We keep getting calls from pest controllers who have to reach hornets' nests twenty metres up a tree, and ladders and lifts are slow and dangerous. I want a drone that blows insecticide powder into the nest through a pole that tilts. It carries 500 g of powder (about 0.83 g/ml) and empties it in under three minutes. The pole is our standard carbon one: 1.5 m long, 13.5 mm outside, 12 mm bore, 130 g with its tip, balancing about 1 m from the butt. It has to tilt 45 degrees up and down in flight, keep its tip at least 1 m from any propeller, and come off for transport. The pilot must see where it points.

Customers own six-cell 22.2 V chargers, so stay with that, and give them 7 minutes in the air. Mass is 3.1 kg without powder, pole and parachute, and under 4 kg with all three. The parachute pack is 230 g, and there must be a way to stop the rotors that doesn't depend on the flight controller. If one motor quits it should still come down under control. It should take a 5 g landing. Folded, with the pole off, it goes on a van shelf of 1.1 by 0.7 m; a hex key is fine for that. It's used outdoors, in summer dust.

We'll build about 30 a year. Aim for 3,500 euros in parts, with no tooling to pay off. We assemble and solder ourselves, and have suppliers for castings, moulding, turning, sheet metal, printing in resin and nylon, circuit boards, milling, rubber, springs, wire and extrusions. We can buy carbon tube, but nobody near us cuts carbon plate.

# The design

**What the pole asks for**

The pole sets most of this aircraft. At 130 g, balancing 1 m out, it pulls down with 0.13 × 9.81 × 1.0 = 1.3 N m. When it tilts up it has to pass the rotors. The shelf allows 1.1 m of span, and the machine should survive a dead motor.

Four rotors in that span could have propellers of about 430 mm and would hover on less power, but a quadcopter that loses one falls. Eight cost two more drive sets. I take six, on a 367.5 mm radius with 305 mm propellers: 1.04 m over the tips. Neighbouring discs then stand 367.5 − 305 = 62.5 mm apart, and the pole rises through the front gap. At 16 N each the rotors give 96 N. With one out and its opposite idling, four still give 64 N for a 43 N aircraft, though it can't hold its heading then.

**A hub that folds to the shelf**

Since the shelf is 1.1 m long, two opposite booms can stay fixed. Only the other four arms fold, 57 degrees, to lie beside them. That saves two hinges. Arms and booms are bought 16 × 14 mm carbon tube. At full thrust an arm sees 16 N × 265 mm = 4.2 N m where it leaves the hub. On a section modulus of 166 mm³ that is 26 MPa.

The hub is two plates 22 mm apart. Without carbon plate I use 1.5 mm 7075-T6 below, laser-cut and anodised, which costs mass. The upper plate is a 2 mm four-layer circuit board in FR4 that also distributes the battery current, so it replaces a harness.

Each arm turns on a pin 45 mm from the centre and snaps into a clip near the rim. The clip lets go at 0.7 N m, only 2.2 N at the motor, so it just holds the arm in place for an M3 lock screw through both plates. With 10 N sideways on the motor that screw carries 10 × 322.5 / 23.5 = 137 N. A fork beside the clip takes the thrust.

The legs follow the same idea, with an M4 lock screw. A 5 g landing at 4.4 kg puts 108 N on each skid. If it all lands on one end, 131 mm out, the tee sees 14 N m. A plain printed socket would carry 31 MPa there. A tongue bonded inside the leg tube brings it to about 23 MPa, against roughly 45 MPa for sintered nylon.

**Tilting the lance and nothing else**

I could tilt the whole dispenser, but then half a kilo of powder swings with it. Instead the dispenser stays level on four M3 rods, and only a short PVC lance turns, on a knuckle 134 mm ahead of the centre. The pole slides through the lance onto a shoulder in the knuckle, so it stiffens the lance, and a thumb screw pins it through a 3.3 mm hole that has to be drilled in the pole.

A servo on the pivot itself would carry the pole's weight and side loads in its own bearings. I put a standard servo above, with a 50 mm lever and a 36 mm link to a collar 56 mm out. Over the travel the lever turns at least 1.1 degrees per degree of lance, so the servo needs about 1.2 N m. It is rated 2.2 and stalls at 4.4. It has no brake, so when power is off a heel on the knuckle lands on the lower shell. I estimate 600 N and 31 MPa there if the pole falls from level, still to be tested.

**Air and powder**

Air at 34 m/s in a 12 mm bore has a dynamic pressure of about 0.7 kPa, and friction over 1.5 m takes some three times that again, before any powder. An axial fan is made for more air at less pressure. A bought 67 mm centrifugal blower gives 6 kPa at 5 l/s. The air runs in two lanes, 30 × 4.2 mm each, under the powder: 3.8 l/s over 252 mm² is 15 m/s.

A plain hole with a shutter would bridge or flood. I use a slide with eight pockets of 8 × 29 × 1.5 mm between a floor and a cover, moved 18 mm by a crank on a micro servo, with a rake that breaks up the powder above. Each turn moves 2.8 ml, or 2.3 g. At about 90 turns a minute that is a little over 3.4 g/s. There are 9.5 mm between a filling window and its drop slot, and a pocket is 8 mm long, so none spans both: the feeder is shut wherever it stops. The whole stack lifts out for cleaning.

**How the pieces are made**

Thirty a year and no tooling money rule out moulding. Even 15,000 euros for two shell tools would add 500 euros to each of the first year's machines. Shells, mounts, clips, drum and knuckle are sintered in nylon powder, which allows the inner ducts and snap jaws; screws that come out often get brass inserts. Flat metal pieces are laser-cut. Fold pins, bushes and the mast's ends are turned, and the boom clamps are milled from 6061.

**Power, wires and the stop**

Two 2.25 Ah packs in parallel lie on the deck: 22.2 × 4.5 = 100 Wh. Leads run inside the tubes, and each speed controller plugs into its own fused socket on the deck, with slack for the fold. The tilt servo has its own converter, so its stall can't black out the cameras. One camera looks ahead from the deck and one rides on the lance.

The stop is a separate receiver with its own cell. It opens the main switch whatever the flight controller does, then releases the parachute. The switch holds itself in flight, so a loose plug doesn't drop the aircraft. With a single plug the price would be that, once it is off, the unit can no longer stop it. So the stop's cores also run through a second locking plug, and starting needs both.

**Building and servicing**

The lower plate comes first, with brackets, rods, clamps, pins and finished arms, then the avionics. The deck closes the hub, and the legs follow. The dispenser is built on the bench and hung with four nuts and three plugs; its lance camera has its own inline plug. Packs, parachute plate and antenna come next, propellers last. The flight controller sits under the deck, so reaching it takes the deck's screws out, but no soldering. The data module must be unplugged and peeled off before the front right arm folds.

**Check against the brief**

The self-raising lance and the lower weight asked for below aren't yet in the model that follows, and hold up its release.

- Powder, 500 g: met, by calculation. It needs 602 ml and the chamber holds about 0.66 litre. With the roof 5 mm lower it would hold 156 × 77 × 5 mm = 60 ml less and have no spare room. The hatch stands higher with the roof, so it is kept 5 mm shorter and swings no nearer to the hub's leads. The fill is still to be tested, as is the opening hatch's room below those leads. Each fill is weighed, and no more than 500 g may go in, since a brimful would ask 0.13 × 660 / 600 = 0.143 N m of a feeder servo rated 0.14.
- Emptying under three minutes: 500 / 3.4 = 147 s by calculation, to be tested with real dust. The feeder needs an estimated 0.13 N m from a servo rated 0.14, so its torque must be measured in the same test, and a stronger servo chosen if it needs more.
- Tilt of 45 degrees each way: met. Fully up, the lance passes the propellers by 23 mm and its camera clip by 21 mm. Arms 20 mm shorter would leave 13 and 11 mm, too little if one is bent. The lance must be raised before landing. A pole left down would tip the aircraft, and the safeguard against that is missed: the flight controller must take over the lance's servo from the receiver and raise it, by a range finder that looks down. Where that sees past the dispenser, how it tells the ground from branches and how the servo's signal changes over have to be worked out, and the height at which it acts has to be tested.
- Tip 1 m from propellers: met, about 1.14 m at the closest, with the pole some 28 degrees up.
- Pole comes off: met, with one thumb screw.
- Pilot's view: met, with two cameras.
- Six-cell supply: met.
- Seven minutes: missed when fully laden, by calculation. Using 80 Wh, a 650 W hover gives 7.4 minutes, but fully laden I expect 35 A, which gives 6.2. The weight must fall: at 3.96 kg, 22.2 × 35 × (3.96 / 4.43)^1.5 = 657 W gives 7.3, too close on an expected current to count before it is flown.
- 3.1 kg bare: missed. Hub 570, arms 1,153, legs 116, packs 680, avionics 236, dispenser 759 and lance 59 g make 3.57 kg. Aluminium plates and the dispenser are the cause. The self-raising lance will add an estimated 12 g. So 3,573 + 12 − 3,100 = 485 g must come out of shell walls, lower plate and motors; that is about half of what they weigh, and whether they can spare it, with 16 N left at each rotor, has to be worked out.
- Under 4 kg laden: missed, at 4.4 kg. With the 12 g added and those 485 g out it would be 3.96 kg, to be weighed.
- Independent stop: met, unless both its plugs come off in flight. Parachute release: to be tested.
- One motor out: to be tested. The laden centre of mass lies up to 41 mm ahead of the rotors' middle, which loads the front ones.
- 5 g landing: to be tested.
- Shelf: met, 1.04 × 0.58 m with arms folded and lance level.
- Outdoor use: to be tested. With 97 A flowing without pause in 45 °C air I estimate 93 °C in the deck's copper; hover takes about a third of that current.
- 3,500 euros: not costed. Printed and laser-cut pieces without tools, stock drive sets and the deck as wiring board serve it, but every part has to be priced for 30 a year before release.

design.py (build123d, millimetres) builds the pieces and their assembly, and ends with product, the parts list, where each made piece names the folder of its shop programs. Its other words: bodies: what moves as one, the first standing still; joins: how the copies of a body hold; joints: a tree, each at 0 in the pose drawn; loose: taken away before the rest moves; stops: copies that meet at the end of a range; loops: pins that close a linkage; followers: pushed along until they touch; cables: drawn only; order: each copy with the way it comes from, and how far; show: about six seconds of the product at work; along: threaded on before the wire is fixed; limbs: a latch, tab or flap that bends as part of its piece; yearly: how many are made in a year; spec: the ratings, loads, sizes and flows of such a product; drives: what moves each axis; tools: tool points with their payload; balances: it walks, flies, swims or balances. Part 1 of 4:

FILE: design.py
"""Hornet-nest treatment hexacopter: a folding 735-class airframe with a powder blower and a tilting lance.

x points along the lance, z up. Arms are numbered 1 to 6 counter-clockwise from the front left; 2 and 5 are the fixed booms.
"""

import functools
import math

from build123d import *


# Holes for standard parts
CLEAR = {2: 2.2, 2.2: 2.4, 2.5: 2.7, 3: 3.2, 4: 4.2}
INSERT_D = {2.5: 3.5, 3: 4, 4: 5}  # brass heat-set inserts
INSERT_L = {2.5: 4, 3: 4, 4: 6}
PILOT = {2.2: 1.7, 2.9: 2.3}  # thread-forming screws
TAPE = 1  # foam tape and hook-and-loop tape
SLIT = 1.5
RUN = 0.3  # play in printed bearings
WALL = 2.4

# Hub
TUBE_D, TUBE_BORE = 16, 14
ARM_Z = 224
HUB_GAP = 22
PLATE_T, THIN_T = 2, 1.5
FLOOR_Z, DECK_Z = ARM_Z - HUB_GAP / 2, ARM_Z + HUB_GAP / 2 + PLATE_T  # upper faces of the two plates
BELLY_Z, CEILING_Z = FLOOR_Z - THIN_T, DECK_Z - PLATE_T  # their lower faces
HUB_QUARTER = [(104, 15), (99, 22), (99, 34), (82, 63), (68, 68), (24, 92)]
HUB_CORNER = 4
LEAD_SLOT_X, LEAD_SLOT, SLOT_LINER = 44, (12, 18, 4), 1
WINDOW, WINDOW_CORNER, KEY_HOLE = [(19, 51), (57, 51), (59, 63), (19, 84)], 4, 4
CLAMP_Y, CLAMP_W, CLAMP_T, CLAMP_BOLT_X, CLAMP_SPLIT = (33, 86), 27, 8, 10.5, 0.6

# Arms
ARM_ANGLES = {1: 30, 2: 90, 3: 150, 4: 210, 5: 270, 6: 330}
FOLD_SENSE = {1: 1, 3: -1, 4: 1, 6: -1}  # each folds toward its boom
BOOM_OF = {1: 2, 3: 2, 4: 5, 6: 5}
FRONT, BOOMS = (1, 6), (2, 5)
MOTOR_R = 367.5
ARM_START, BOOM_START, TUBE_END = 52, 29, 325
PIVOT_R, PIN_D, PIN_TAP = 45, 5, 6
ROOT_L, ROOT_W, ROOT_H, ROOT_LUG = 25, 21, 21.6, 3.5
ROOT_PINCH, ROOT_EAR_H, ROOT_COLUMN = (17, 12), 9, 7.6
ARM_LOCK, LOCK_BOSS = (20, -12.3), 8.4  # an M3 screw through both plates and the root locks the arm, open or folded: 137 N at 10 N on the motor
CLIP_R, CLIP_W, CLIP_BOLT_R, CLIP_BOLTS = 90.5, 14, 94.5, (14.5, 22)
CLIP_FORK_R = (98.3, 102.5)
ARM_JAW, ARM_JAW_ROOT, ARM_JAW_LIP = 2, 9, 3.2  # holds the arm in place for its lock screw, and lets go at 0.7 N m
ARM_FOLD = 57.2
POWER_LEAD, FAN_LEAD, TILT_LEAD, SIGNAL_LEAD = 2.9, 1.8, 1.6, 1.4  # 16, 20, 22 and 26 AWG, over the insulation
GROMMET_L, GROMMET_HOLES = 6, [(POWER_LEAD, 3.4, 1.5), (POWER_LEAD, -3.4, 1.5), (SIGNAL_LEAD, 3.6, -3)]
GROMMET_X = {k: BOOM_START + 2 if k in BOOMS else ARM_START + 8 for k in ARM_ANGLES}

# Motor mounts, about the motor's axis on the tube's centre line
SLEEVE_X0, SLEEVE_X1, SLEEVE_W, SLEEVE_H, SLEEVE_SPLIT = -71.5, -33.5, 21, 11, 1
EAR_X, EAR_Y, EAR_D, EAR_H, CAP_EAR_H = (-64, -37.5), 11.3, 6.6, 5, 8
BOAT_HALF = [(-41, 10), (-37.5, 14.6), (-26, 14.6), (-13, 22.5), (9, 22.5), (31, 17), (38.5, 8)]
BOAT_Z0 = -4
TIP_SCREW = (28, 11.5)
MOTOR_HOLES = [(-9.5, 0), (9.5, 0), (0, -12.5), (0, 12.5)]  # 19 x 25 motor base
MOTOR_HOLE_TURN = 45
MOTOR_Z = EAR_H + THIN_T
MOTOR_D, MOTOR_H, STATOR_D, STATOR_H, MOTOR_SHAFT = 41.8, 21.5, 35, 8, 4
BEARING_Z = (2, 13)
PROP_D, PROP_HUB_D, PROP_HUB_H, PROP_HUB_FLAT, PROP_STUD = 305, 17, 16, 13.5, 9
# radius, chord, pitch angle, leading edge ahead of the axis, its height, thickness
BLADE = [(5, 11, 16, 5.5, 7, 4.4), (14, 12, 22, 6, 8, 3.8), (28, 22, 25, 9, 9.5, 3.2), (48, 33, 22, 12, 10.5, 3),
         (72, 29, 16, 11, 10, 2.5), (100, 23, 12, 9, 9.6, 2), (128, 17, 9, 6.5, 9.4, 1.6), (146, 12, 8, 4, 9.3, 1.2), (PROP_D / 2, 6, 7, 0.5, 9, 0.9)]
PROP_ANGLES = {1: 232, 2: 31, 3: 60, 4: 203, 5: 190, 6: 274}
PROP_SENSE = {1: -1, 2: 1, 3: -1, 4: 1, 5: -1, 6: 1}  # 1: counter-clockwise from above
ESC, ESC_X, ESC_CAP, ESC_PAD = (57, 27, 8), 7, 6, (36, 22, 3)
ESC_TOP = BOAT_Z0 - ESC_PAD[2]

# Legs
LEG_PIVOT, LEG_SPLAY, LEG_FOLD = (97, 200), 15, 75
SKID_D, SKID_BORE, SKID_L = 10, 8, 280
BUFFER_D, BUFFER_L, BUFFER_END, BUFFER_BORE = 18, 24, 3.5, 9.7
LEG_REACH = (LEG_PIVOT[1] - BUFFER_D / 2) / math.cos(math.radians(LEG_SPLAY))
LEG_START, LEG_L = 6, 184
CHEEK_GAP = 24
BRACKET_Y, BRACKET_T, BRACKET_Z0, BRACKET_SCREW, BRACKET_SEAT = (55, 91), 6, 194, (8, 64), 4
BRACKET_BOLTS = [(61, 200), (80, 200)]
CHEEK = [(56, 205.5), (101, 205.5), (107, 199), (111, 188), (106, 174), (109, 153), (103, 147), (88, 147), (83, 153), (85, 172), (78, 188), (56, 195)]
SOCKET_L, SOCKET_FACE, SOCKET_SET, SOCKET_PLAY = 32, 10, 27, 0.2
STOP_PAD, STOP_SLOT = (18, 22, 6), (11, 4.5)
LEG_CLIP_U, LEG_CLIP_W, LEG_CLIP_BOLT, LEG_CLIP_PITCH = 41, 17, 18.5, 8
LEG_JAW, LEG_JAW_ROOT, LEG_JAW_LIP = 3, 11, 3  # lets go at about 1.2 N m
LEG_LOCK, LEG_LOCK_BOSS = (-11.8, -9), 10
TEE_D, TEE_H, TEE_CROSS_D, TEE_CROSS_L, TEE_EAR, TEE_EAR_Y = 20, 28, 15.5, 36, (11.3, 25), (-3.5, 6)
TEE_SLIT_Z = 17
TEE_TONGUE = (TUBE_BORE - 0.2, 8, 26)

# On the deck
PACK, PACK_Y, PACK_TAIL, PACK_END = (140, 41, 30), 59.5, 24, (32, 23, 10)
PACK_PAD, PACK_PAD_Y = (110, 32), 56.5  # the tape also covers the holes of the arms' lock screws
BALANCE, BALANCE_AT = (8, 4, 20), (-62, 9)
XT60, XT60_PITCH, XT60_HOLE, XT60_AT = (8, 16, 16), 7.2, 4.5, (-76, 22)
XT30, XT30_PITCH, XT30_HOLE = (5.2, 10.2, 11), 5, 1.8
POST_XY, POST_L = (24, 34), 64
CHUTE_D, CHUTE_T, CHUTE_Z = 154, 1.2, DECK_Z + POST_L
CHUTE_SLOT_R, CHUTE_SLOT, CHUTE_SLOT_ANGLES = 62, (26, 9), (60, 120, 180, 240, 300)
MAST_AT, MAST_D, MAST_SEAT = (76, -28), 4, 7
FOOT_D, FOOT_T, FOOT_STEM, FOOT_H = 24, 2, 8, 16
FOOT_CLOCK = 8.5  # a second screw keeps the compass's heading
HEAD_D, HEAD_T, HEAD_STEM, HEAD_H = 32, 1.5, 7, 11
MAST_L = 72
MAST_TOP = DECK_Z + FOOT_H + MAST_L - 2 * MAST_SEAT + HEAD_H
GPS_D, GPS_H, GPS_LEAD = 51, 10, (29, 30)
CAMERA_X, CAMERA_H, CAMERA_W = 84, 17, 26
YOKE_T, YOKE_W, YOKE_H, YOKE_R, YOKE_SCREW_Y, YOKE_EYE = 1, 12, 27, 1, 6, (-3, 23)
RELEASE_AT, RELEASE_ANGLE = (50, -24, 290), 62  # shaft of the parachute servo, at its tabs
RELEASE_FRAME, RELEASE_SCREW_X = (38, 8, 20), 13
RELEASE_SLOT, RELEASE_SLOT_AT = (26, 8), (42, -35)
RELEASE_HORN, RELEASE_TURN = 13, 36  # the horn draws the pin back 8 mm
RELEASE_WIRE, RELEASE_BEND, RELEASE_LEG, RELEASE_Y = 1.2, 1.5, 6.5, -34.4
KEEPER_X, GUIDE_X, KEEPER_HOLE, GUIDE_HOLE, KEEPER_SIDE = (28, 30.5), (34, 38.5), 2.6, 2, 4  # the pack's closing loop lies round the pin between these two cheeks

# Bought boxes: size, and middle of the lower face
CONTROLLER = (45.5, 32.5, 18.5)
RECEIVER, RECEIVER_X = (40, 22, 13), 78
POWER_MODULE, POWER_MODULE_X = (39.5, 27.5, 9), -78
TRANSMITTER = (30, 20, 7)
OSD, OSD_AT, OSD_TURN, OSD_PAD, OSD_PLUG = (33, 26, 10.5), (46, -66), 24, 3, (4, 10, 6)
CUTOFF, CUTOFF_AT = (42, 34, 31), (-80, -9)
STRAP_X, STRAP_W, STRAP_T, STRAP_WAIST, STRAP_SLOT = -72.5, 7, 0.8, 2, (10, 2.4)
OUTLET_AT, OUTLET_DROOP = (-120, -18, 208), 50
LAMP_D, LAMP_L, LAMP_AT = 23, 14, (92, 169)
SMALL_PAD = (28, 18)

# Keyed, latching sockets, stuck where a hand reaches them; whatever is fitted after the hub is closed plugs in here
POWER_PAIR, SERVO_PAIR, BUS_PAIR, PLUG_NOSE, PLUG_GRIP = (16, 10, 6.5), (14, 10, 4.5), (10, 9, 5), 6, 7
PAIRS = {"tilt": (POWER_PAIR, 58, 24, 90), "blower": (POWER_PAIR, -28, -20, 270), "valve": (SERVO_PAIR, 28, 18, 90),
         "lamp": (BUS_PAIR, -2, 46, 180), "antenna": (BUS_PAIR, 47, -30, 0)}  # size, mouth, and the way it faces; the antenna's lies on the deck, the others under the hub

# Dispenser, about its duct's centre line
DUCT_Z = 88
HANGER_X, HANGER_Y, HANGER_L, HANGER_SLEEVE = 65, 46, 140, 5
BODY_X0, BODY_X1, NOSE_X = -98, 72, 120
BODY = (41, 32, -29, 11, 6)  # half width, top, bottom, upper and lower corner radius
NOSE = (20, 17, -17, 6, 6)
FLANGE_Y, FLANGE_T = 50, 3
PYLON_H = 49
PYLONS = [(-96, -60, -27, -8), (76, 55, 26, 6)]  # x of the upright edge, the slope's top, its foot, and the end of its blend
PYLON_BLEND, PYLON_EDGE, COVE = 25, 3, 3
PYLON_ROOMS = [[(-93, 0), (-70, 0), (-70, 46), (-93, 46)], [(-60, 0), (-32, 0), (-60, 41)], [(30, 0), (60, 0), (60, 46), (57, 46)]]
BELLY_X, BELLY_Y = 83, 33
SEAL_W, SEAL_T, SEAL_SQUEEZED = 3, 3, 2
DRUM_D, DRUM_L, DRUM_WALL, DRUM_FACE = 98, 62, 2, 3
DRUM_X0 = BODY_X0 - DRUM_L
DRUM_BOLT_R, DRUM_BOLT_ANGLES = 43, (90, 233, 270, 307)
DRUM_SCREW_X, DRUM_SCREW_ANGLES = -121, (40, 140, 220, 320)
DRUM_LEAD, DRUM_LEAD_SLOT = (-15, 37), (15, 10)  # the blower's plug passes
OUTLET_D = 48
# The blower gives 6 kPa at 5 l/s; with the fullest dose of powder 3.8 l/s are left, 34 m/s in the pole. Its 80 W warm this air by 13 K
FAN_D, FAN_DUCT_D, FAN_EYE, FAN_X0, FAN_X1, FAN_HUB, FAN_BLADES = 58, 67, 22, -138, -110, 28, 7
FAN_PLATE, FAN_MOTOR_X, THROAT_X = 52, FAN_X0 + 10, -150
FAN_ESC, FAN_ESC_X, FAN_ESC_Z = (15, 26, 5), -146, 27
BULKHEAD_X, CHAMBER_X1, RAMP_T = -85, 100, 1.6  # the powder chamber's ends, and its sloping floor in the nose
CROSS_SEAL_X = BULKHEAD_X + 1 - SEAL_W
LANE_W, LANE_H, LANE_Y = 30, 4.2, 19  # two open troughs, in which the air runs under the feeder at 15 m/s or more
LANE_Z = BODY[2] + WALL
KICKER = (3, 1.5, 8)  # a ramp under each drop slot throws the air up into the pocket: rise, height, fall
NOSE_DUCT = [(BODY_X1, LANE_Y + LANE_W / 2, LANE_Z, LANE_Z + LANE_H), (86, 22, -23.1, -17.5), (CHAMBER_X1, 11, -19.6, -10), (106, 7, -17.5, -4), (116, 7, -14.5, 14.5)]  # x, half width, floor, roof

# The feeder is a stack that lifts out of the lower shell: floor, slide, cover and rake. A crank moves rake and slide to and fro.
# The rake shears the whole foot of the powder and presses it through the cover's windows into the slide's eight pockets, which carry it to the floor's slots:
# 2.8 ml or 2.3 g a turn, 3.4 g/s under load and 4.8 at most. No pocket spans window and slot at once, so it is shut wherever it stops
FEED_T, SLIDE_T, FEED_PLAY, FEED_LEDGE, FEED_KEY = 0.5, 1.5, 0.3, 2, 3
BED_Z = LANE_Z + LANE_H
SLIDE_Z = BED_Z + FEED_T
COVER_Z = SLIDE_Z + SLIDE_T
RAKE_Z = COVER_Z + FEED_T
DOSE_ROWS, DOSE_PITCH, DOSE_W = 4, 32, 29
POCKET, FILL_WINDOW, DROP_SLOT = (-54, 8), (-52.5, 11), (-72.5, 10)  # middle and length in the rear row
SLIDE, SLIDE_X, FLOOR_END = (132, 76.4), 3, 62
RAKE_BAR, RAKE_H, RAKE_RAIL, RAKE_Y, RAKE_NOSE = [(0.6, 0), (2.2, 2.4), (0.4, 4)], 4, 2.5, 16, [(80, 32), (94, 26)]  # half of a bar's section; x and half length of the bars over the slope
PEG, PEG_X = (6, 3), -22
VALVE_X, VALVE_STEM, VALVE_CRANK, VALVE_PIN, CRANK_T = -60, 12, 9, 5.5, 7  # the crank pin is the head of an M3 cap screw; 0.13 N m with 500 g in the chamber
SLIDE_STROKE = 2 * VALVE_CRANK
CRANK_Z = RAKE_Z + RAKE_H + RUN
PURGE_D, VENT, VENT_FELT, VENT_AT = 4.5, (12, 6), (20, 13, 2), (-19, 14)
KEY_X, KEY_W, KEY_PLAY = (-45, 45), 10, 0.2
NOSE_SCREW, NOSE_SCREW_SEAT = (110, 17), -8
PEDESTAL, PEDESTAL_W = (-72.5, -37, 55.5), 18
HATCH_X0, HATCH_X1, COAMING_Y, COAMING_Z, COAMING_T = -27, 37, 30, 40.4, 3
HATCH_HINGE, HATCH_OPEN = (41, 39.5), 105
HATCH_SKIRT, HATCH_PLAY, HATCH_SEAT = 4, 0.2, BODY[1] + 0.8
HATCH_LOCK, HATCH_LUG, HATCH_RIBS = (-22, 40.5), 3, (-21, 1, 28)
TILT_X, TILT, TILT_RANGE = 134, 17, (-45, 45)
BARREL_R, BARREL_Y, FORK_R, FORK_T, FORK_RING = 14, 15, 16, 6, (22, 13, 1.2)
PORT_Y, PORT_Z, FUNNEL_Z = 7, 14.5, 5.4
# The knuckle's seal is squeezed 30 %, and 16 to 44 % at the limits of printing and play; 3.5 mm of land are left at the ends of the tilt
WIPER_T, WIPER_SQUEEZED, WIPER_W, WIPER_ARC, WIPER_WINDOW, WIPER_LIP, CHIN_T = 4, 2.8, 24, 166, 128, 1.6, 1.8
CHIN_R, CHIN_Y = BARREL_R + WIPER_SQUEEZED + CHIN_T, BARREL_Y - 0.5
KNUCKLE_W, KNUCKLE_L = 21, 24
TILT_STOP, HEEL_ARC = TILT_RANGE[1] + 2, 15  # upward the knuckle's socket meets the servo's cradle, downward its heel meets the chin
LANCE_D, LANCE_BORE, LANCE_START, LANCE_L = 16, 14, 8, 276  # 16 x 1 PVC conduit; the pole slides in its bore as extruded, also under the collar's pinch
POLE_BORE = 12  # the 13.5 x 12 carbon pole is pushed through the lance onto a shoulder in the knuckle, and so stiffens it 16 times
POLE_PIN_TIP, POLE_PIN_HOLE, THUMB_L = 5.4, 3.3, 8  # a thumb screw in the collar pins the pole by a like hole, 48 mm from its butt: it holds 250 N
SERVO, SERVO_X, SERVO_Z, SERVO_SEAT = (40, 20), 129, 41.5, -12  # standard servo
SERVO_HOLES, SERVO_SHAFT, SERVO_TAB, HORN_TOP, HORN_HOLES = (48, 10), 10, 2.5, 15.5, (-18, 18)
SPLINE_D, SPLINE_TOP = 6, 14  # 25 teeth
MICRO, MICRO_OFFSET, MICRO_HOLES, MICRO_TAB, MICRO_HORN = (22.5, 12), 5.5, 28, 2.5, (9, 12, 13.5)  # micro servo; its horn's hub, arm and top
MICRO_SPLINE, MICRO_HUB, MICRO_ARM, MICRO_SCREW, MICRO_CROP = 4.8, 7, 4.4, (4.5, 1.5), 11  # as sold, but the valve's bar horn is cropped to fit its guide
LEVER_L, LEVER_TAIL, LEVER_W, LINK_L, LINK_T = 50, 23, (16, 14, 11), 36, 4
COLLAR_S, COLLAR_T, COLLAR_W, COLLAR_EAR = 56, 14, 8, 4.5
LINK_Y = SERVO_SEAT - HORN_TOP - PLATE_T
SMALL_BUSH = (5, 4.4, 7, 0.8, CLEAR[3])  # journal, its length, flange, its thickness, bore
PIVOT_BUSH, PIVOT_BORE = (6, 6.6, 12, 1, CLEAR[4]), 6.1
SPY_S, SPY_W, SPY_SCREWS, SPY_Y, SPY_EAR = 232, 9, (14, 22), -6, 1.6
INLINE_S, TIE_S, TIED_Y = 97, (77, 117, 179), -9.3
ROD_TIE_Z, ROD_TIED_Y = (190, 168, 147), -5

BOTTOM = (Align.CENTER, Align.CENTER, Align.MIN)
TOP = (Align.CENTER, Align.CENTER, Align.MAX)
CUT = Mode.SUBTRACT


# ---------------------------------------------------------------- features and patterns

def polar(r, angle, across=0):
    a = math.radians(angle)
    return r * math.cos(a) - across * math.sin(a), r * math.sin(a) + across * math.cos(a)


def both(half):
    """An outline from its half on the +y side."""
    return [(x, -y) for x, y in half] + half[::-1]


def corners(x, y):
    return [(x, y), (-x, y), (-x, -y), (x, -y)]


def outline(points, radius=0, plane=Plane.XY):
    with BuildSketch(plane) as sketch:
        area = sum(a[0] * b[1] - b[0] * a[1] for a, b in zip(points, [*points[1:], points[0]]))
        Polygon(*(points if area > 0 else points[::-1]), align=None)
        if radius:
            fillet(sketch.vertices(), radius)
    return sketch.sketch


def side(y):
    """The x-z plane at y; it extrudes toward -y."""
    return Plane.XZ.offset(-y)


def boss(d, start, end, mode=Mode.ADD):
    way = Vector(end) - Vector(start)
    extrude(Face(Wire.make_circle(d / 2, Plane(start, z_dir=way))), way.length, dir=way.normalized(), mode=mode)


def drill(d, start, end):
    boss(d, start, end, CUT)


def block(x, y, z, mode=Mode.ADD, radius=0):
    extrude(outline([(x[0], y[0]), (x[1], y[0]), (x[1], y[1]), (x[0], y[1])], radius, Plane.XY.offset(min(z))), abs(z[1] - z[0]), mode=mode)


def spun(profile, axis=Axis.Z, mode=Mode.ADD):
    """Revolves (radius, height) points about Z, or (x, radius) points about X."""
    revolve(outline(profile, plane=Plane.XZ), axis, mode=mode)


def chamfered_bore(d, length, lead_in=0.4):
    """Along x, about the origin."""
    half = [(0, 0), (d / 2 + lead_in, 0), (d / 2, lead_in)]
    spun([(x - length / 2, r) for r, x in half] + [(length / 2 - x, r) for r, x in half[::-1]], Axis.X, CUT)


def cove(corner, toward, radius, plane):
    """The blend in an inside corner; toward gives the signs of its two legs."""
    middle = [c + s * radius for c, s in zip(corner, toward)]
    with BuildSketch(plane) as blend:
        with Locations(tuple((c + m) / 2 for c, m in zip(corner, middle))):
            Rectangle(radius, radius)
        with Locations(tuple(middle)):
            Circle(radius, mode=CUT)
    return blend.sketch


def shifted(origin, offset):
    return tuple(p + q for p, q in zip(origin, offset))


def hub_outline():
    right = both(HUB_QUARTER[::-1])
    return right + [(-x, -y) for x, y in right]


PIN_XY = {k: polar(PIVOT_R, ARM_ANGLES[k]) for k in FOLD_SENSE}
CLIP_XY = [polar(CLIP_BOLT_R, ARM_ANGLES[k], -sense * y) for k, sense in FOLD_SENSE.items() for y in CLIP_BOLTS]
INNER_XY, OUTER_XY = (corners(CLAMP_BOLT_X, y) for y in CLAMP_Y)
HUB_XY = [*PIN_XY.values(), *CLIP_XY, *INNER_XY, *OUTER_XY]
YOKE_XY = [(CAMERA_X, y) for y in (-YOKE_SCREW_Y, YOKE_SCREW_Y)]
MOTOR_XY = [polar(x, MOTOR_HOLE_TURN, y) for x, y in MOTOR_HOLES]
EAR_XY = [(x, y) for x in EAR_X for y in (-EAR_Y, EAR_Y)]
TIP_XY = [(TIP_SCREW[0], y) for y in (-TIP_SCREW[1], TIP_SCREW[1])]
ARM_LOCK_XY = [shifted(PIN_XY[k], polar(ARM_LOCK[0], ARM_ANGLES[k] + sense * fold, -sense * ARM_LOCK[1])) for k, sense in FOLD_SENSE.items() for fold in (0, ARM_FOLD)]
LEG_LOCK_YZ = [shifted(LEG_PIVOT, polar(LEG_LOCK[0], LEG_SPLAY + fold, LEG_LOCK[1])) for fold in (0, LEG_FOLD)]
LEG_CLIP_YZ = [shifted(LEG_PIVOT, polar(-LEG_CLIP_BOLT, LEG_SPLAY, -LEG_CLIP_U + u)) for u in (-LEG_CLIP_PITCH / 2, LEG_CLIP_PITCH / 2)]
CLOCK_XY = shifted(MAST_AT, (0, FOOT_CLOCK))
RELEASE_X = RELEASE_AT[0] - MICRO_OFFSET
RELEASE_XY = [(RELEASE_X + x, RELEASE_AT[1] + MICRO_TAB + RELEASE_FRAME[1] / 2) for x in (-RELEASE_SCREW_X, RELEASE_SCREW_X)]
RELEASE_EYE = (RELEASE_AT[0] - polar(RELEASE_HORN, RELEASE_ANGLE)[0], RELEASE_Y, RELEASE_AT[2] - polar(RELEASE_HORN, RELEASE_ANGLE)[1])
RELEASE_PIN_L = round(RELEASE_EYE[0] - KEEPER_X[0] + 0.8, 1)
STRAP_Y = (CUTOFF_AT[1] - CUTOFF[1] / 2, POWER_MODULE[1] / 2)
SERVO_XZ = [(SERVO_X + x, SERVO_Z + z) for x, z in corners(SERVO_HOLES[0] / 2, SERVO_HOLES[1] / 2)]
MICRO_XS = [MICRO_OFFSET + x for x in (-MICRO_HOLES / 2, MICRO_HOLES / 2)]

# Each arm's leads rise through a slot of the distribution board and loop over to an XT30 socket
RISER, RISER_R, LEAD_SPREAD = (7, 14, 2.5), {k: 21.5 if k in BOOMS else 31 for k in ARM_ANGLES}, 3.4
SOCKETS = {1: (14.5, 21.5, 90), 2: (-31, 0, 0), 3: (-14.5, 21.5, 90), 4: (-14.5, -21.5, -90), 5: (31, 0, 180), 6: (14.5, -21.5, -90), "fan": (-44.5, -14.3, 180)}  # middle, and the way to plus
SOCKET_PINS = {k: [shifted((x, y), polar(s * XT30_PITCH / 2, angle)) for s in (1, -1)] for k, (x, y, angle) in SOCKETS.items()}  # plus, minus
OUTLET_PADS, LEAD_HOLE = [(-83, -10), (-83.5, -17)], 2.15
LACING_XY, LACING_D = [(-99, -8), (-97.5, -17)], 3  # the accessory plug's leads are laced through the board, which takes their pull
XT60_PINS = [(XT60_AT[0], s * XT60_AT[1] + y) for s in (1, -1) for y in (-XT60_PITCH / 2, XT60_PITCH / 2)]
HEADERS = {"tilt": (60, 12.5), "valve": (60, 3.75), "signals": (60, -3.75), "video": (60, -11.25), "run": (-44.5, 14.5), "module": (-75, -4), "stop": (-62, -9)}
HEADER_H = 2.5


# ---------------------------------------------------------------- hub

def lead_slot(grow):
    return LEAD_SLOT[0] + 2 * grow, LEAD_SLOT[1] + 2 * grow, LEAD_SLOT[2] + grow


def make_slot_grommet():
    # Keeps the leads off the bottom plate's edge
    with BuildPart() as grommet:
        for z, height, grow in ((-SLOT_LINER, SLOT_LINER, 2 * SLOT_LINER), (0, THIN_T, SLOT_LINER), (THIN_T, SLOT_LINER, 1.8 * SLOT_LINER)):
            with BuildSketch(Plane.XY.offset(z)):
                RectangleRounded(*lead_slot(grow))
                RectangleRounded(*LEAD_SLOT, mode=CUT)
            extrude(amount=height)
    return grommet.part


def make_bottom_plate():
    with BuildPart() as plate:
        extrude(outline(hub_outline(), HUB_CORNER), THIN_T)
        with BuildSketch():
            with Locations((LEAD_SLOT_X, 0), (-LEAD_SLOT_X, 0)):
                RectangleRounded(*lead_slot(SLOT_LINER))
            with Locations(*[(STRAP_X, y + math.copysign(STRAP_T / 2, y)) for y in STRAP_Y]):
                SlotOverall(*STRAP_SLOT)
        extrude(amount=THIN_T, mode=CUT)
        for sx, sy in corners(1, 1):
            extrude(outline([(sx * x, sy * y) for x, y in WINDOW], WINDOW_CORNER), THIN_T, mode=CUT)
        with Locations(*HUB_XY, *corners(*BRACKET_SCREW)):
            Hole(CLEAR[2.5] / 2)
        with Locations(*corners(HANGER_X, HANGER_Y), *ARM_LOCK_XY):
            Hole(CLEAR[3] / 2)
        with Locations(MAST_AT, CLOCK_XY):  # a key reaches the mast's screws
            Hole(KEY_HOLE / 2)
    return plate.part


def make_top_plate():
    """The deck is the power distribution board."""
    with BuildPart() as plate:
        extrude(outline(hub_outline(), HUB_CORNER), PLATE_T)
        with BuildSketch():
            with Locations((LEAD_SLOT_X, 0), (-LEAD_SLOT_X, 0)):
                RectangleRounded(*LEAD_SLOT)
            for k, angle in ARM_ANGLES.items():
                with Locations(polar(RISER_R[k], angle)):
                    RectangleRounded(*RISER, rotation=angle)
        extrude(amount=PLATE_T, mode=CUT)
        with Locations(*HUB_XY, *corners(*POST_XY), *YOKE_XY, CLOCK_XY):
            Hole(CLEAR[2.5] / 2)
        with Locations(MAST_AT, *ARM_LOCK_XY):
            Hole(CLEAR[3] / 2)
        with Locations(*XT60_PINS):
            Hole(XT60_HOLE / 2)
        with Locations(*[xy for pins in SOCKET_PINS.values() for xy in pins]):
            Hole(XT30_HOLE / 2)
        with Locations(*OUTLET_PADS):
            Hole(LEAD_HOLE / 2)
        with Locations(*LACING_XY):
            Hole(LACING_D / 2)
    return plate.part


def boom_clamp(hole):
    """One half, about the boom's axis, which runs along z; two halves leave a gap, so that the bolts squeeze the tube."""
    with BuildPart() as clamp:
        with BuildSketch():
            with Locations((0, CLAMP_SPLIT / 2)):
                Rectangle(CLAMP_W, (HUB_GAP - CLAMP_SPLIT) / 2, align=(Align.CENTER, Align.MIN))
            Circle(TUBE_D / 2, mode=CUT)
        extrude(amount=CLAMP_T / 2, both=True)
        for x in (-CLAMP_BOLT_X, CLAMP_BOLT_X):
            drill(hole, (x, 0, 0), (x, HUB_GAP / 2, 0))
    return clamp.part


def make_clamp_saddle():
    """Tapped M2.5 right through: the bottom plate is screwed to it from below, the cap from above."""
    return boom_clamp(2.5)


def make_clamp_cap():
    return boom_clamp(CLEAR[2.5])


def pillar(length):
    """A round pillar, tapped M2.5 at both ends."""
    with BuildPart() as post:
        Cylinder(PIN_D / 2, length, align=BOTTOM)
        chamfer(post.edges().filter_by(GeomType.CIRCLE), 0.3)
        for z, way in ((0, 1), (length, -1)):
            spun([(0, z), (1.25, z), (1.25, z + way * PIN_TAP), (1.025, z + way * PIN_TAP), (1.025, z + way * (PIN_TAP + 1.5)), (0, z + way * (PIN_TAP + 2.1))], mode=CUT)
    return post.part


def make_fold_pin():
    return pillar(HUB_GAP)


def make_parachute_post():
    return pillar(POST_L)


def make_arm_root():
    """About its fold pin; the leads leave between the lugs, on both sides of a column that keeps them off the pin."""
    seat, (pinch_x, pinch_y) = ARM_START - PIVOT_R, ROOT_PINCH
    with BuildPart() as root:
        with BuildSketch(Plane.YZ.offset(seat - 2)):
            RectangleRounded(ROOT_W, ROOT_H, 6)
        extrude(amount=ROOT_L - seat + 2)
        for z in (-ROOT_H / 2, ROOT_H / 2 - ROOT_LUG):
            with BuildSketch(Plane.XY.offset(z)):
                Circle(6)
                Rectangle(seat + 3, 12, align=(Align.MIN, Align.CENTER))
            extrude(amount=ROOT_LUG)
        Cylinder(ROOT_COLUMN / 2, ROOT_H)
        with Locations(ARM_LOCK):
            Cylinder(LOCK_BOSS / 2, ROOT_H)
        block((pinch_x - 4.5, pinch_x + 4.5), (0, pinch_y + 4), (-ROOT_EAR_H / 2 - 2, ROOT_EAR_H / 2), radius=2)
        spun([(seat - 2, 0), (seat - 2, 6.8), (seat, 6.8), (seat, 8.02), (ROOT_L - 0.5, 8.02), (ROOT_L, 8.5), (ROOT_L, 0)], Axis.X, CUT)
        block((seat + 2, ROOT_L), (0, 20), (-SLIT / 2, SLIT / 2), CUT)
        Hole((PIN_D + RUN) / 2)
        with Locations(ROOT_PINCH):
            Hole(CLEAR[2.5] / 2)
        with Locations(ARM_LOCK):
            Hole(CLEAR[3] / 2 + 0.1)
        for z in (ROOT_H / 2, -ROOT_H / 2):  # left and right arms have the block either way up; the insert goes in at the top
            drill(INSERT_D[3], (*ARM_LOCK, z), (*ARM_LOCK, z - math.copysign(INSERT_L[3] + 1, z)))
        drill(5.4, (*ROOT_PINCH, ROOT_EAR_H / 2), (*ROOT_PINCH, ROOT_H / 2))
        with BuildSketch(Plane.XY.offset(-ROOT_H / 2)):  # holds the nut
            with Locations(ROOT_PINCH):
                RegularPolygon(2.65, 6, major_radius=False)
        extrude(amount=(ROOT_H - ROOT_EAR_H) / 2, mode=CUT)
    return root.part


def snap_clip(width, gap, jaw, root, lip, back, bolts, bolt_d):
    """A C-clip round a 16 mm tube along x, open toward -y, between two plates that stand gap apart."""
    r = TUBE_D / 2
    throat = math.sqrt(r * r - lip * lip)
    half = [(-lip - 3, r + 1.2), (-lip - 3, r + jaw), (root, r + jaw), (root, gap / 2), (back, gap / 2)]
    with BuildPart() as clip:
        with BuildSketch(Plane.YZ):
            Polygon(*both([(-lip, 0.1), (-lip, throat), *half]), align=None)
            Circle(r, mode=CUT)
            with Locations((0, r - 0.4), (0, 0.4 - r)):
                Rectangle(root, 0.8, align=(Align.MIN, Align.CENTER), mode=CUT)
        extrude(amount=width / 2, both=True)
        with Locations(*bolts):
            Hole(CLEAR[bolt_d] / 2)
    return clip.part


def make_lead_grommet():
    # Grips the three leads where they leave a tube
    with BuildPart() as grommet:
        boss(TUBE_BORE + 0.4, (0, 0, 0), (GROMMET_L, 0, 0))
        for d, y, z in GROMMET_HOLES:
            drill(d, (0, y, z), (GROMMET_L, y, z))
    return grommet.part


def make_arm_clip():
    """The sprung jaws keep the arm out; the fork beside them passes its thrust straight to the top plate."""
    back, seat, top = CLIP_BOLTS[1] + 3.5, (TUBE_D + RUN) / 2, HUB_GAP / 2
    x0, x1 = (r - CLIP_R for r in CLIP_FORK_R)
    with BuildPart() as clip:
        add(snap_clip(CLIP_W, HUB_GAP, ARM_JAW, ARM_JAW_ROOT, ARM_JAW_LIP, back, [(CLIP_BOLT_R - CLIP_R, y) for y in CLIP_BOLTS], 2.5))
        block((CLIP_W / 2, x0 + 0.7), (ARM_JAW_ROOT, back), (-top, top))
        with BuildSketch(Plane.YZ.offset(x0)):
            Polygon(*both([(0, seat), (-3, seat), (-5, seat + 1), (-5, top), (16, top)]), align=None)
            Circle(seat, mode=CUT)
        extrude(amount=x1 - x0)
    return clip.part


# ---------------------------------------------------------------- motor mounts

def sleeve_section(x, width, height):
    return outline([(-width / 2, SLEEVE_SPLIT / 2), (width / 2, SLEEVE_SPLIT / 2), (width / 2, height - 5), (width / 2 - 5, height), (5 - width / 2, height), (-width / 2, height - 5)], plane=Plane.YZ.offset(x))


def half_sleeve(ear_height):
    """Half of the split grip on the tube, with its four ears."""
    rows = [(SLEEVE_X0, SLEEVE_W - 2, SLEEVE_H - 1.6), (SLEEVE_X0 + 5, SLEEVE_W, SLEEVE_H), (EAR_X[1] - 6, SLEEVE_W, SLEEVE_H), (EAR_X[1] - 3, 16, SLEEVE_H), (SLEEVE_X1, 15, SLEEVE_H - 2)]
    with BuildPart() as sleeve:
        loft([sleeve_section(*row) for row in rows], ruled=True)
        with BuildSketch(Plane.XY.offset(SLEEVE_SPLIT / 2)):
            with Locations(*[(x, 0) for x in EAR_X]):
                SlotCenterToCenter(2 * EAR_Y, EAR_D, rotation=90)
        extrude(amount=ear_height - SLEEVE_SPLIT / 2)
    return sleeve.part


def tube_seat():
    end = TUBE_END - MOTOR_R
    spun([(SLEEVE_X0, 0), (SLEEVE_X0, 8.3), (SLEEVE_X0 + 0.3, 8), (end, 8), (end, 6.2), (SLEEVE_X1 + 10, 6.2), (SLEEVE_X1 + 10, 0)], Axis.X, CUT)


def make_motor_mount():
    with BuildPart() as mount:
        extrude(outline(both(BOAT_HALF), plane=Plane.XY.offset(BOAT_Z0)), EAR_H - BOAT_Z0)
        block((SLEEVE_X0, SLEEVE_X1 + 0.3), (-20, 20), (BOAT_Z0, SLEEVE_SPLIT / 2), CUT)
        add(half_sleeve(EAR_H))
        extrude(outline(both([(-31, 8), (-24, 12), (-12, 20), (8, 20), (23, 16), (23, 7), (35.5, 6)]), 2, Plane.XY.offset(BOAT_Z0 + 1.6)), EAR_H - BOAT_Z0, mode=CUT)
        block((-31, -14), (-7, 7), (BOAT_Z0, 0), CUT, 2)  # the leads drop to the speed controller
        tube_seat()
        with Locations(*EAR_XY):
            Hole(CLEAR[2.2] / 2)
        for x, y in EAR_XY:
            drill(5, (x, y, EAR_H), (x, y, SLEEVE_H))
        with Locations(*TIP_XY):
            Hole(PILOT[2.2] / 2)
    return mount.part


def make_mount_cap():
    with BuildPart() as cap:
        add(mirror(half_sleeve(CAP_EAR_H), Plane.XY, mode=Mode.PRIVATE))
        tube_seat()
        with Locations(*EAR_XY):
            Hole(PILOT[2.2] / 2)
    return cap.part


MOTOR_PLATE_HALF = [(-32.5, 8.4), (-41, 8.4), (-41, 14.6), (-26, 14.6), (-13, 21.5), (9, 21.5), (32, 15.5), (32, 7), (24, 5)]
MOTOR_PLATE_CORNER, MOTOR_PLATE_EYE = 1.5, 9


def make_motor_plate():
    with BuildPart() as plate:
        extrude(outline(both(MOTOR_PLATE_HALF), MOTOR_PLATE_CORNER), THIN_T)
        Hole(MOTOR_PLATE_EYE / 2)
        with Locations(*MOTOR_XY):
            Hole(CLEAR[3] / 2)
        with Locations(*EAR_XY[2:], *TIP_XY):
            Hole(CLEAR[2.2] / 2)
    return plate.part


def pad(length, width, thickness):
    with BuildPart() as piece:
        with BuildSketch():
            RectangleRounded(length, width, 2)
        extrude(amount=thickness)
    return piece.part


def make_controller_pad():
    return pad(*ESC_PAD)


def make_motor_stator():
    """Base, bearing tube and the twelve-tooth stack of a 3508 outrunner."""
    with BuildPart() as stator:
        spun([(4.5, 0), (19.4, 0), (20, 0.6), (20, 3.6), (18.6, 3.6), (18.6, 0.8), (15, 0.8), (15, 4), (6.5, 4), (6.5, 17), (4.5, 17)])
        with BuildSketch(Plane.XY.offset(0.8)):  # vents in the base's rim
            with PolarLocations(19, 10):
                Rectangle(4, 9)
        extrude(amount=2.2, mode=CUT)
        with BuildSketch(Plane.XY.offset(7)):
            Circle(STATOR_D / 2)
            Circle(STATOR_D / 2 - 1.2, mode=CUT)
            with PolarLocations(STATOR_D / 2, 12, 15):
                Rectangle(4, 1.6, mode=CUT)
            with PolarLocations(12, 12):
                Rectangle(9.5, 2.2)
            Circle(8)
            Circle(6, mode=CUT)
        extrude(amount=STATOR_H)
        for x, y in MOTOR_XY:
            drill(3, (x, y, 0), (x, y, 4))
    return stator.part


def make_motor_winding():
    # Twelve coils and the ring of wire that links them
    with BuildPart() as winding:
        for k in range(12):
            with BuildSketch(Plane((0, 0, 7 + STATOR_H / 2), x_dir=(*polar(1, 30 * k + 90), 0), z_dir=(*polar(1, 30 * k), 0)).offset(10)):
                Rectangle(5, STATOR_H + 3)
                Rectangle(2.2, STATOR_H, mode=CUT)
            extrude(amount=5.8)
        spun([(9.3, 5.2), (11, 5.2), (11, 6.4), (9.3, 6.4)])
    return winding.part


def ring(outside, bore, height):
    with BuildPart() as piece:
        Cylinder(outside / 2, height, align=BOTTOM)
        Hole(bore / 2)
    return piece.part


def make_motor_rotor():
    """The bell with its fourteen magnets, the shaft, its retaining clip and the propeller stud."""
    r, shaft = MOTOR_D / 2, MOTOR_SHAFT / 2 - 0.02
    with BuildPart() as rotor:
        spun([(0, 0.6), (3, 0.6), (3, 1.9), (shaft, 1.9), (shaft, 17.1), (3, 17.1), (3, 18.5), (17, 19), (r - 1.3, 17), (r - 1.3, 4), (r - 0.5, 4), (r, 4.5),
              (r, 17.5), (18, MOTOR_H), (3, MOTOR_H), (3, MOTOR_H + PROP_STUD), (0, MOTOR_H + PROP_STUD)])
        with BuildSketch(Plane.XY.offset(6.5)):
            with PolarLocations(18.8, 14):
                Rectangle(2, 6.4)
        extrude(amount=9)
        with BuildSketch(Plane.XY.offset(18.2)):
            with PolarLocations(16.5, 7):
                Rectangle(9, 5.5)
        extrude(amount=4, mode=CUT)
    return rotor.part


def aerofoil(radius, chord, pitch, lead, height, thickness, hand):
    plane = Plane((radius, hand * lead, height), x_dir=(0, -hand * math.cos(math.radians(pitch)), -math.sin(math.radians(pitch))), z_dir=(-hand, 0, 0))
    upper = [(0, 0), (0.08, 0.5), (0.3, 0.85), (0.65, 0.65), (1, 0.12)]
    lower = [(1, -0.12), (0.65, -0.1), (0.3, -0.18), (0.08, -0.25), (0, 0)]
    top, under = ([plane.from_local_coords((u * chord, v * thickness)) for u, v in points] for points in (upper, lower))
    return Face(Wire([Edge.make_spline(top), Edge.make_line(top[-1], under[0]), Edge.make_spline(under)]))


def make_propeller(hand):
    """hand 1 turns counter-clockwise seen from above, and has a flat on top of its hub."""
    r = PROP_HUB_D / 2
    with BuildPart() as blade:
        loft([aerofoil(*row, hand) for row in BLADE])
    with BuildPart() as propeller:
        with BuildSketch(Plane.XZ):
            with BuildLine():
                Polyline((0, PROP_HUB_H), (0, 0), (r - 3, 0), (r - 3, 1.2), (r + 0.3, 2.4), (r, 7))
                TangentArc((r, 7), (0, PROP_HUB_H), tangent=(-0.07, 1))
            make_face()
        revolve()
        if hand > 0:
            split(bisect_by=Plane.XY.offset(PROP_HUB_FLAT), keep=Keep.BOTTOM)
        with PolarLocations(0, 2):
            add(blade.part)
        drill(6, (0, 0, 0), (0, 0, PROP_STUD + 1))
    return propeller.part


def make_speed_controller():
    length, width, height = ESC
    with BuildPart() as case:
        Box(length, width, height, align=TOP)
        fillet(case.edges().filter_by(Axis.Z), 2.5)
        chamfer(case.faces().sort_by(Axis.Z)[0].edges(), 0.8)
        for x in (ESC_CAP - length / 2, length / 2 - ESC_CAP):  # seams of the end caps
            with BuildSketch(Plane.YZ.offset(x)):
                with Locations((0, -height / 2)):
                    Rectangle(width + 1, height + 1)
                    RectangleRounded(width - 0.8, height - 0.8, 1, mode=CUT)
            extrude(amount=0.3, both=True, mode=CUT)
        with Locations((0, 0, -height)):
            with GridLocations(3.6, width - 0.6, 4, 2):  # cooling fins
                Box(2, 1.2, 4.5, align=BOTTOM)
    return case.part

# ---------------------------------------------------------------- landing gear

def make_leg_bracket():
    y0, y1 = BRACKET_Y
    under = BELLY_Z - BRACKET_T
    with BuildPart() as bracket:
        block((-CHEEK_GAP / 2 - 3, CHEEK_GAP / 2 + 3), BRACKET_Y, (under, BELLY_Z), radius=2)
        extrude(outline([(y0 + 1, under), (y0 + 1, BRACKET_Z0), (y1 - 6, BRACKET_Z0), (y1 - 6, under)], plane=Plane.YZ), CHEEK_GAP / 2, both=True)
        for way in (1, -1):
            inner, outer = (way * BRACKET_SCREW[0], BRACKET_SCREW[1]), (way * CLAMP_BOLT_X, CLAMP_Y[1])
            drill(INSERT_D[2.5], (*inner, BELLY_Z), (*inner, BELLY_Z - 5.5))
            drill(CLEAR[2.5], (*outer, BELLY_Z), (*outer, under))
            drill(5.2, (*outer, BELLY_Z - BRACKET_SEAT), (*outer, BRACKET_Z0))
        for y, z in BRACKET_BOLTS:
            drill(CLEAR[3], (-CHEEK_GAP / 2, y, z), (CHEEK_GAP / 2, y, z))
    return bracket.part


CHEEK_CORNER, CHEEK_EYE = 3, ((95, 176), 12, 5)  # a lightening slot: middle, length, width


def make_leg_cheek():
    """Drawn flat: x outward from the middle of the aircraft, y up from the floor."""
    with BuildPart() as cheek:
        extrude(outline(CHEEK, CHEEK_CORNER), PLATE_T)
        with BuildSketch():
            with Locations(CHEEK_EYE[0]):
                SlotOverall(*CHEEK_EYE[1:], rotation=90 + LEG_SPLAY)
        extrude(amount=PLATE_T, mode=CUT)
        with Locations(*BRACKET_BOLTS, *LEG_CLIP_YZ, LEG_PIVOT):
            Hole(CLEAR[3] / 2)
        with Locations(*LEG_LOCK_YZ):
            Hole(CLEAR[4] / 2)
    return cheek.part


def make_leg_socket():
    """About its pivot, the leg along -z, y outward."""
    half, band = CHEEK_GAP / 2 - SOCKET_PLAY, STOP_PAD[1] + 0.3
    with BuildPart() as socket:
        with BuildSketch(Plane.YZ):
            Circle(7)
            Polygon((-SOCKET_FACE, -band), (SOCKET_FACE, -band), (SOCKET_FACE, 0), (4, 5.7), (-6, 3.5), (-SOCKET_FACE, -7), align=None)
            with Locations(LEG_LOCK):
                Circle(LEG_LOCK_BOSS / 2)
        extrude(amount=half, both=True)
        block((-half, half), (-SOCKET_FACE, TUBE_D / 2 + 4.5), (-SOCKET_L, -band), radius=6)
        extrude(outline([(-3, -SOCKET_L), (-SOCKET_FACE, -SOCKET_L), (-SOCKET_FACE, 2 - SOCKET_L)], plane=Plane.YZ), half, both=True, mode=CUT)  # clears the clip
        spun([(0, -LEG_START), (8.1, -LEG_START), (8.1, 0.5 - SOCKET_L), (8.5, -SOCKET_L), (0, -SOCKET_L)], mode=CUT)
        drill(PIN_D + RUN, (-half, 0, 0), (half, 0, 0))
        drill(CLEAR[4] + 0.2, (-half, *LEG_LOCK), (half, *LEG_LOCK))
        drill(INSERT_D[4], (-half, *LEG_LOCK), (INSERT_L[4] + 1 - half, *LEG_LOCK))
        drill(INSERT_D[3], (0, 0, -SOCKET_SET), (0, 20, -SOCKET_SET))
    return socket.part


def make_leg_sleeve():
    """The socket turns on it; the pivot bolt draws the cheeks against its ends."""
    with BuildPart() as sleeve:
        Cylinder(PIN_D / 2, CHEEK_GAP, align=BOTTOM)
        chamfer(sleeve.edges().filter_by(GeomType.CIRCLE), 0.3)
        Hole(CLEAR[3] / 2)
    return sleeve.part


def make_leg_stop():
    with BuildPart() as stop:
        add(pad(*STOP_PAD))
        with BuildSketch():
            SlotOverall(*STOP_SLOT, rotation=90)
        extrude(amount=STOP_PAD[2], mode=CUT)
    return stop.part


def make_leg_clip():
    return snap_clip(LEG_CLIP_W, CHEEK_GAP, LEG_JAW, LEG_JAW_ROOT, LEG_JAW_LIP, LEG_CLIP_BOLT + 4, [(x, LEG_CLIP_BOLT) for x in (-LEG_CLIP_PITCH / 2, LEG_CLIP_PITCH / 2)], 3)


def make_skid_tee():
    """The skid is bonded in. The leg is bonded into the socket and onto a tongue that stands in it, and two screws pinch the socket's slit mouth on it."""
    (ear_x, ear_z), (head_y, tip_y) = TEE_EAR, TEE_EAR_Y
    r, floor, (across, thick, top) = TEE_D / 2, LEG_REACH - LEG_START - LEG_L, TEE_TONGUE
    with BuildPart() as tee:
        spun([(0, 0), (TEE_CROSS_D / 2 - 1, 0), (r, 5), (r, TEE_H - 2.5), (r + 0.6, TEE_H - 2), (r + 0.6, TEE_H), (0, TEE_H)])
        boss(TEE_CROSS_D, (-TEE_CROSS_L / 2, 0, 0), (TEE_CROSS_L / 2, 0, 0))
        fillet(tee.edges().filter_by(GeomType.CIRCLE).filter_by(lambda edge: abs(edge.arc_center.X) == TEE_CROSS_L / 2), 1)
        with BuildSketch(side(tip_y)):
            with Locations((0, ear_z)):
                SlotCenterToCenter(2 * ear_x, 5)
        extrude(amount=tip_y - head_y)
        spun([(0, floor), (8.02, floor), (8.02, TEE_H - 0.5), (8.5, TEE_H), (0, TEE_H)], mode=CUT)
        block((-TEE_CROSS_L / 2, TEE_CROSS_L / 2), (-SLIT / 2, SLIT / 2), (TEE_SLIT_Z, TEE_H), CUT)
        drill(SLIT + 0.5, (-TEE_CROSS_L / 2, 0, TEE_SLIT_Z), (TEE_CROSS_L / 2, 0, TEE_SLIT_Z))
        with BuildSketch(Plane.XY.offset(floor)):
            Circle(across / 2)
            Rectangle(TUBE_D, thick, mode=Mode.INTERSECT)
        extrude(amount=top - floor)
        chamfer(tee.edges().filter_by_position(Axis.Z, top - 0.01, top + 0.01).filter_by(GeomType.CIRCLE).filter_by(lambda edge: edge.radius < TUBE_D / 2), 0.6)
        drill(SKID_D + 0.2, (-TEE_CROSS_L / 2, 0, 0), (TEE_CROSS_L / 2, 0, 0))
        for x in (-ear_x, ear_x):
            drill(4.6, (x, -TEE_D, ear_z), (x, head_y, ear_z))
            drill(CLEAR[2.2], (x, head_y, ear_z), (x, 0, ear_z))
            drill(PILOT[2.2], (x, 0, ear_z), (x, tip_y, ear_z))
    return tee.part


def make_skid_buffer():
    r, a = BUFFER_D / 2, BUFFER_END
    ribs = [(a, 0), (a, 6.5), (a - 1.2, 8), (a - 4.5, 8), (a - 5.5, 6.7), (a - 8, 6.7), (a - 9.5, r), (a - 14.5, r), (a - 16, 6.7), (a - 18.5, 6.7), (a - 19.5, 8), (a - 23, 8), (a - BUFFER_L, 6.8)]
    with BuildPart() as buffer:
        spun([*ribs, (a - BUFFER_L, BUFFER_BORE / 2), (0, BUFFER_BORE / 2), (0, 0)], Axis.X)
    return buffer.part


# ---------------------------------------------------------------- on the deck

def make_parachute_plate():
    """Carries the packed canopy. Its bridle is looped round the two booms, which take the opening shock."""
    with BuildPart() as plate:
        with BuildSketch():
            Circle(CHUTE_D / 2)
            for angle in CHUTE_SLOT_ANGLES:  # for the pack's straps
                with Locations(polar(CHUTE_SLOT_R, angle)):
                    SlotOverall(*CHUTE_SLOT, rotation=angle + 90, mode=CUT)
            with Locations(RELEASE_SLOT_AT):  # the pack's closing loop comes down here onto the release pin
                SlotOverall(*RELEASE_SLOT, mode=CUT)
        extrude(amount=CHUTE_T)
        with Locations(*corners(*POST_XY), *RELEASE_XY):
            Hole(CLEAR[2.5] / 2)
    return plate.part


def make_release_frame():
    """Holds the parachute servo; its top lies at z = 0, its face at y = 0. The release pin runs through two cheeks below it, which take the loop's pull."""
    length, depth, height = RELEASE_FRAME
    z = RELEASE_AT[2] - CHUTE_Z
    keeper, guide = ([x - RELEASE_X for x in xs] for xs in (KEEPER_X, GUIDE_X))
    pin = (RELEASE_Y - RELEASE_AT[1] - MICRO_TAB, RELEASE_EYE[2] - CHUTE_Z)
    with BuildPart() as frame:
        block((-length / 2, length / 2), (0, depth), (-height, 0), radius=1)
        block((keeper[0], guide[1]), (pin[0] - KEEPER_SIDE, depth), (pin[1] - KEEPER_SIDE, pin[1] + KEEPER_SIDE + 0.8), radius=1)
        block((keeper[1], guide[0]), (pin[0] - 2 * KEEPER_SIDE, pin[0] + KEEPER_SIDE), (pin[1] - 2 * KEEPER_SIDE, 0), CUT, 1)
        for d, (x0, x1) in ((KEEPER_HOLE, keeper), (GUIDE_HOLE, guide)):
            drill(d, (x0, *pin), (x1, *pin))
        block((-MICRO[0] / 2 - 0.3, MICRO[0] / 2 + 0.3), (0, depth), (z - MICRO[1] / 2 - 0.3, z + MICRO[1] / 2 + 0.3), CUT)
        for way in (1, -1):
            drill(PILOT[2.2], (way * MICRO_HOLES / 2, 0, z), (way * MICRO_HOLES / 2, depth, z))
            drill(INSERT_D[2.5], (way * RELEASE_SCREW_X, depth / 2, 0), (way * RELEASE_SCREW_X, depth / 2, -5))
    return frame.part


def make_release_pin():
    # A wire along -x, whose bent leg hangs in the horn. Drawn back into the guide, it leaves the loop nothing to hold
    with BuildPart() as pin:
        with BuildLine() as path:
            FilletPolyline((-RELEASE_PIN_L, 0), (0, 0), (0, -RELEASE_LEG), radius=RELEASE_BEND)
        with BuildSketch(Plane.YZ.offset(-RELEASE_PIN_L)):
            Circle(RELEASE_WIRE / 2)
        sweep(path=path.line)
    return pin.part


def make_mast_foot():
    with BuildPart() as foot:
        spun([(1.5, 0), (FOOT_D / 2, 0), (FOOT_D / 2, FOOT_T), (FOOT_STEM / 2, FOOT_T), (FOOT_STEM / 2, FOOT_H - 0.5), (FOOT_STEM / 2 - 0.5, FOOT_H),
              (MAST_D / 2 + 0.05, FOOT_H), (MAST_D / 2 + 0.05, FOOT_H - MAST_SEAT), (1.5, FOOT_H - MAST_SEAT)])
        with Locations((0, FOOT_CLOCK)):
            Hole(1.25)
    return foot.part


def make_mast_head():
    """Drawn with its dish on z = 0."""
    with BuildPart() as head:
        spun([(0, 0), (HEAD_D / 2, 0), (HEAD_D / 2, HEAD_T), (HEAD_STEM / 2, HEAD_T), (HEAD_STEM / 2, HEAD_H - 0.5), (HEAD_STEM / 2 - 0.5, HEAD_H),
              (MAST_D / 2 + 0.05, HEAD_H), (MAST_D / 2 + 0.05, HEAD_H - MAST_SEAT), (0, HEAD_H - MAST_SEAT)])
    return head.part


def make_mast_rod():
    with BuildPart() as rod:
        Cylinder(MAST_D / 2, MAST_L, align=BOTTOM)
    return rod.part


def make_gps_antenna():
    with BuildPart() as disc:
        Cylinder(GPS_D / 2, GPS_H, align=BOTTOM)
        fillet(disc.edges().filter_by(GeomType.CIRCLE), 4.5)
        boss(5.5, (*polar(GPS_D / 2 - 5, GPS_LEAD[1]), GPS_H / 2), (*polar(*GPS_LEAD), GPS_H / 2))
    return disc.part


YOKE_CORNER = 3


def make_camera_yoke():
    inner = CAMERA_W / 2
    with BuildPart() as yoke:
        with BuildSketch(Plane.YZ) as section:
            Rectangle(CAMERA_W + 2 * YOKE_T, YOKE_H, align=(Align.CENTER, Align.MIN))
            fillet(section.vertices().group_by(Axis.Y)[0], YOKE_R + YOKE_T)
            with Locations((0, YOKE_T + YOKE_H)):
                RectangleRounded(2 * inner, 2 * YOKE_H, YOKE_R, mode=CUT)
        extrude(amount=YOKE_W / 2, both=True)
        fillet(yoke.edges().filter_by(Axis.Y).group_by(Axis.Z)[-1], YOKE_CORNER)
        with Locations(*[(0, y) for _, y in YOKE_XY]):
            Hole(CLEAR[2.5] / 2)
        for x, z in ((0, CAMERA_H), YOKE_EYE):
            drill(CLEAR[2], (x, -CAMERA_W, z), (x, CAMERA_W, z))
    return yoke.part


def make_pilot_camera():
    with BuildPart() as camera:
        with BuildSketch(Plane.YZ.offset(-9)):
            RectangleRounded(CAMERA_W, CAMERA_W, 3)
        extrude(amount=15)
        with BuildSketch(Plane.YZ.offset(6)):
            RectangleRounded(CAMERA_W, CAMERA_W, 3)
        with BuildSketch(Plane.YZ.offset(15)):
            RectangleRounded(16, 16, 7)
        loft()
        for way in (1, -1):
            drill(2, (0, way * CAMERA_W / 2, 0), (0, way * (CAMERA_W / 2 - 5), 0))
        drill(12, (9, 0, 0), (15, 0, 0))  # M12 lens mount
    return camera.part


def make_pilot_lens():
    with BuildPart() as lens:
        spun([(9, 0), (9, 6), (23, 6), (23, 7.3), (28, 7.3), (28.5, 6.5), (28, 5), (29, 0)], Axis.X)
    return lens.part


def pack_section(x, width, height, z, radius):
    with BuildSketch(Plane.YZ.offset(x)) as section:
        with Locations((0, z)):
            RectangleRounded(width, height, radius)
    return section.sketch


def make_battery():
    """The shrink film tapers over the leads at the rear, and leaves an oval open at the front."""
    length, width, height = PACK
    rear = -length / 2
    with BuildPart() as pack:
        extrude(pack_section(rear, width, height, height / 2, 4), length)
        chamfer(pack.faces().sort_by(Axis.X)[-1].edges(), 1.5)
        extrude(pack_section(-rear, *PACK_END[:2], height / 2, PACK_END[2]), -0.8, mode=CUT)
        loft([pack_section(rear, width, height, height / 2, 4), pack_section(rear - PACK_TAIL / 2, width - 5, height - 13, 18, 4), pack_section(rear - PACK_TAIL, 16, 6, 18, 2.5)], ruled=True)
    return pack.part


def boxed(size, edge=1.5):
    with BuildPart() as case:
        Box(*size, align=BOTTOM)
        fillet(case.edges().filter_by(Axis.Z), edge)
    return case.part


def xt_outline(size, shrink=0):
    t, w, bevel = size[0] / 2 - shrink, size[1] / 2 - shrink, 0.3 * size[0]
    return [(t, w), (-t, w), (-t, bevel - w), (bevel - t, -w), (t - bevel, -w), (t, bevel - w)]  # the bevelled end is minus


def xt_socket(size, pitch, hole, pin):
    with BuildPart() as socket:
        extrude(outline(xt_outline(size)), size[2])
        extrude(outline(xt_outline(size, 0.8), plane=Plane.XY.offset(size[2] / 2)), size[2], mode=CUT)
        for y in (-pitch / 2, pitch / 2):
            boss(hole - 0.2, (0, y, 0), (0, y, -pin))
    return socket.part


def xt_plug(size):
    with BuildPart() as plug:
        extrude(outline(xt_outline(size, 0.78)), size[2] / 2)
        extrude(outline(xt_outline(size), plane=Plane.XY.offset(size[2] / 2)), size[2] / 2)
    return plug.part


def plug_nose(size, play=0):
    """What goes into a socket's mouth; the cut corner is its key."""
    y, low, high = size[1] / 2 - 1 + play, 0.8 - play, size[2] - 0.8 + play
    return outline([(-y, low), (y, low), (y, high - 1.5), (y - 1.5, high), (-y, high)], plane=Plane.YZ)


def cable_socket(size):
    """Its mouth lies at x = 0, the face that it is stuck down by at z = 0."""
    length, width, height = size
    with BuildPart() as socket:
        block((-length, 0), (-width / 2, width / 2), (0, height))
        extrude(plug_nose(size, -0.02), -PLUG_NOSE - 0.3, mode=CUT)
    return socket.part


def cable_plug(size):
    _, width, height = size
    with BuildPart() as plug:
        block((0, PLUG_GRIP), (-width / 2, width / 2), (0.4, height))
        extrude(plug_nose(size), -PLUG_NOSE)
        block((2, 3.5), (-1.5, 1.5), (height, height + 0.4))
        block((-4, PLUG_GRIP - 1), (-1.5, 1.5), (height + 0.4, height + 1.2))
    return plug.part


def make_accessory_plug():
    with BuildPart() as plug:
        extrude(outline(xt_outline(XT60)), XT60[2] / 2, both=True)
    return plug.part


def module_plug_nose(play=0):
    """What goes into the module's rear end; the cut corner is its key."""
    y, z = OSD_PLUG[1] / 2 - 1 + play, OSD_PLUG[2] / 2 - 1 + play
    return outline([(-y, -z), (y, -z), (y, z - 1.5), (y - 1.5, z), (-y, z)], plane=Plane.YZ.offset(-OSD[0] / 2))
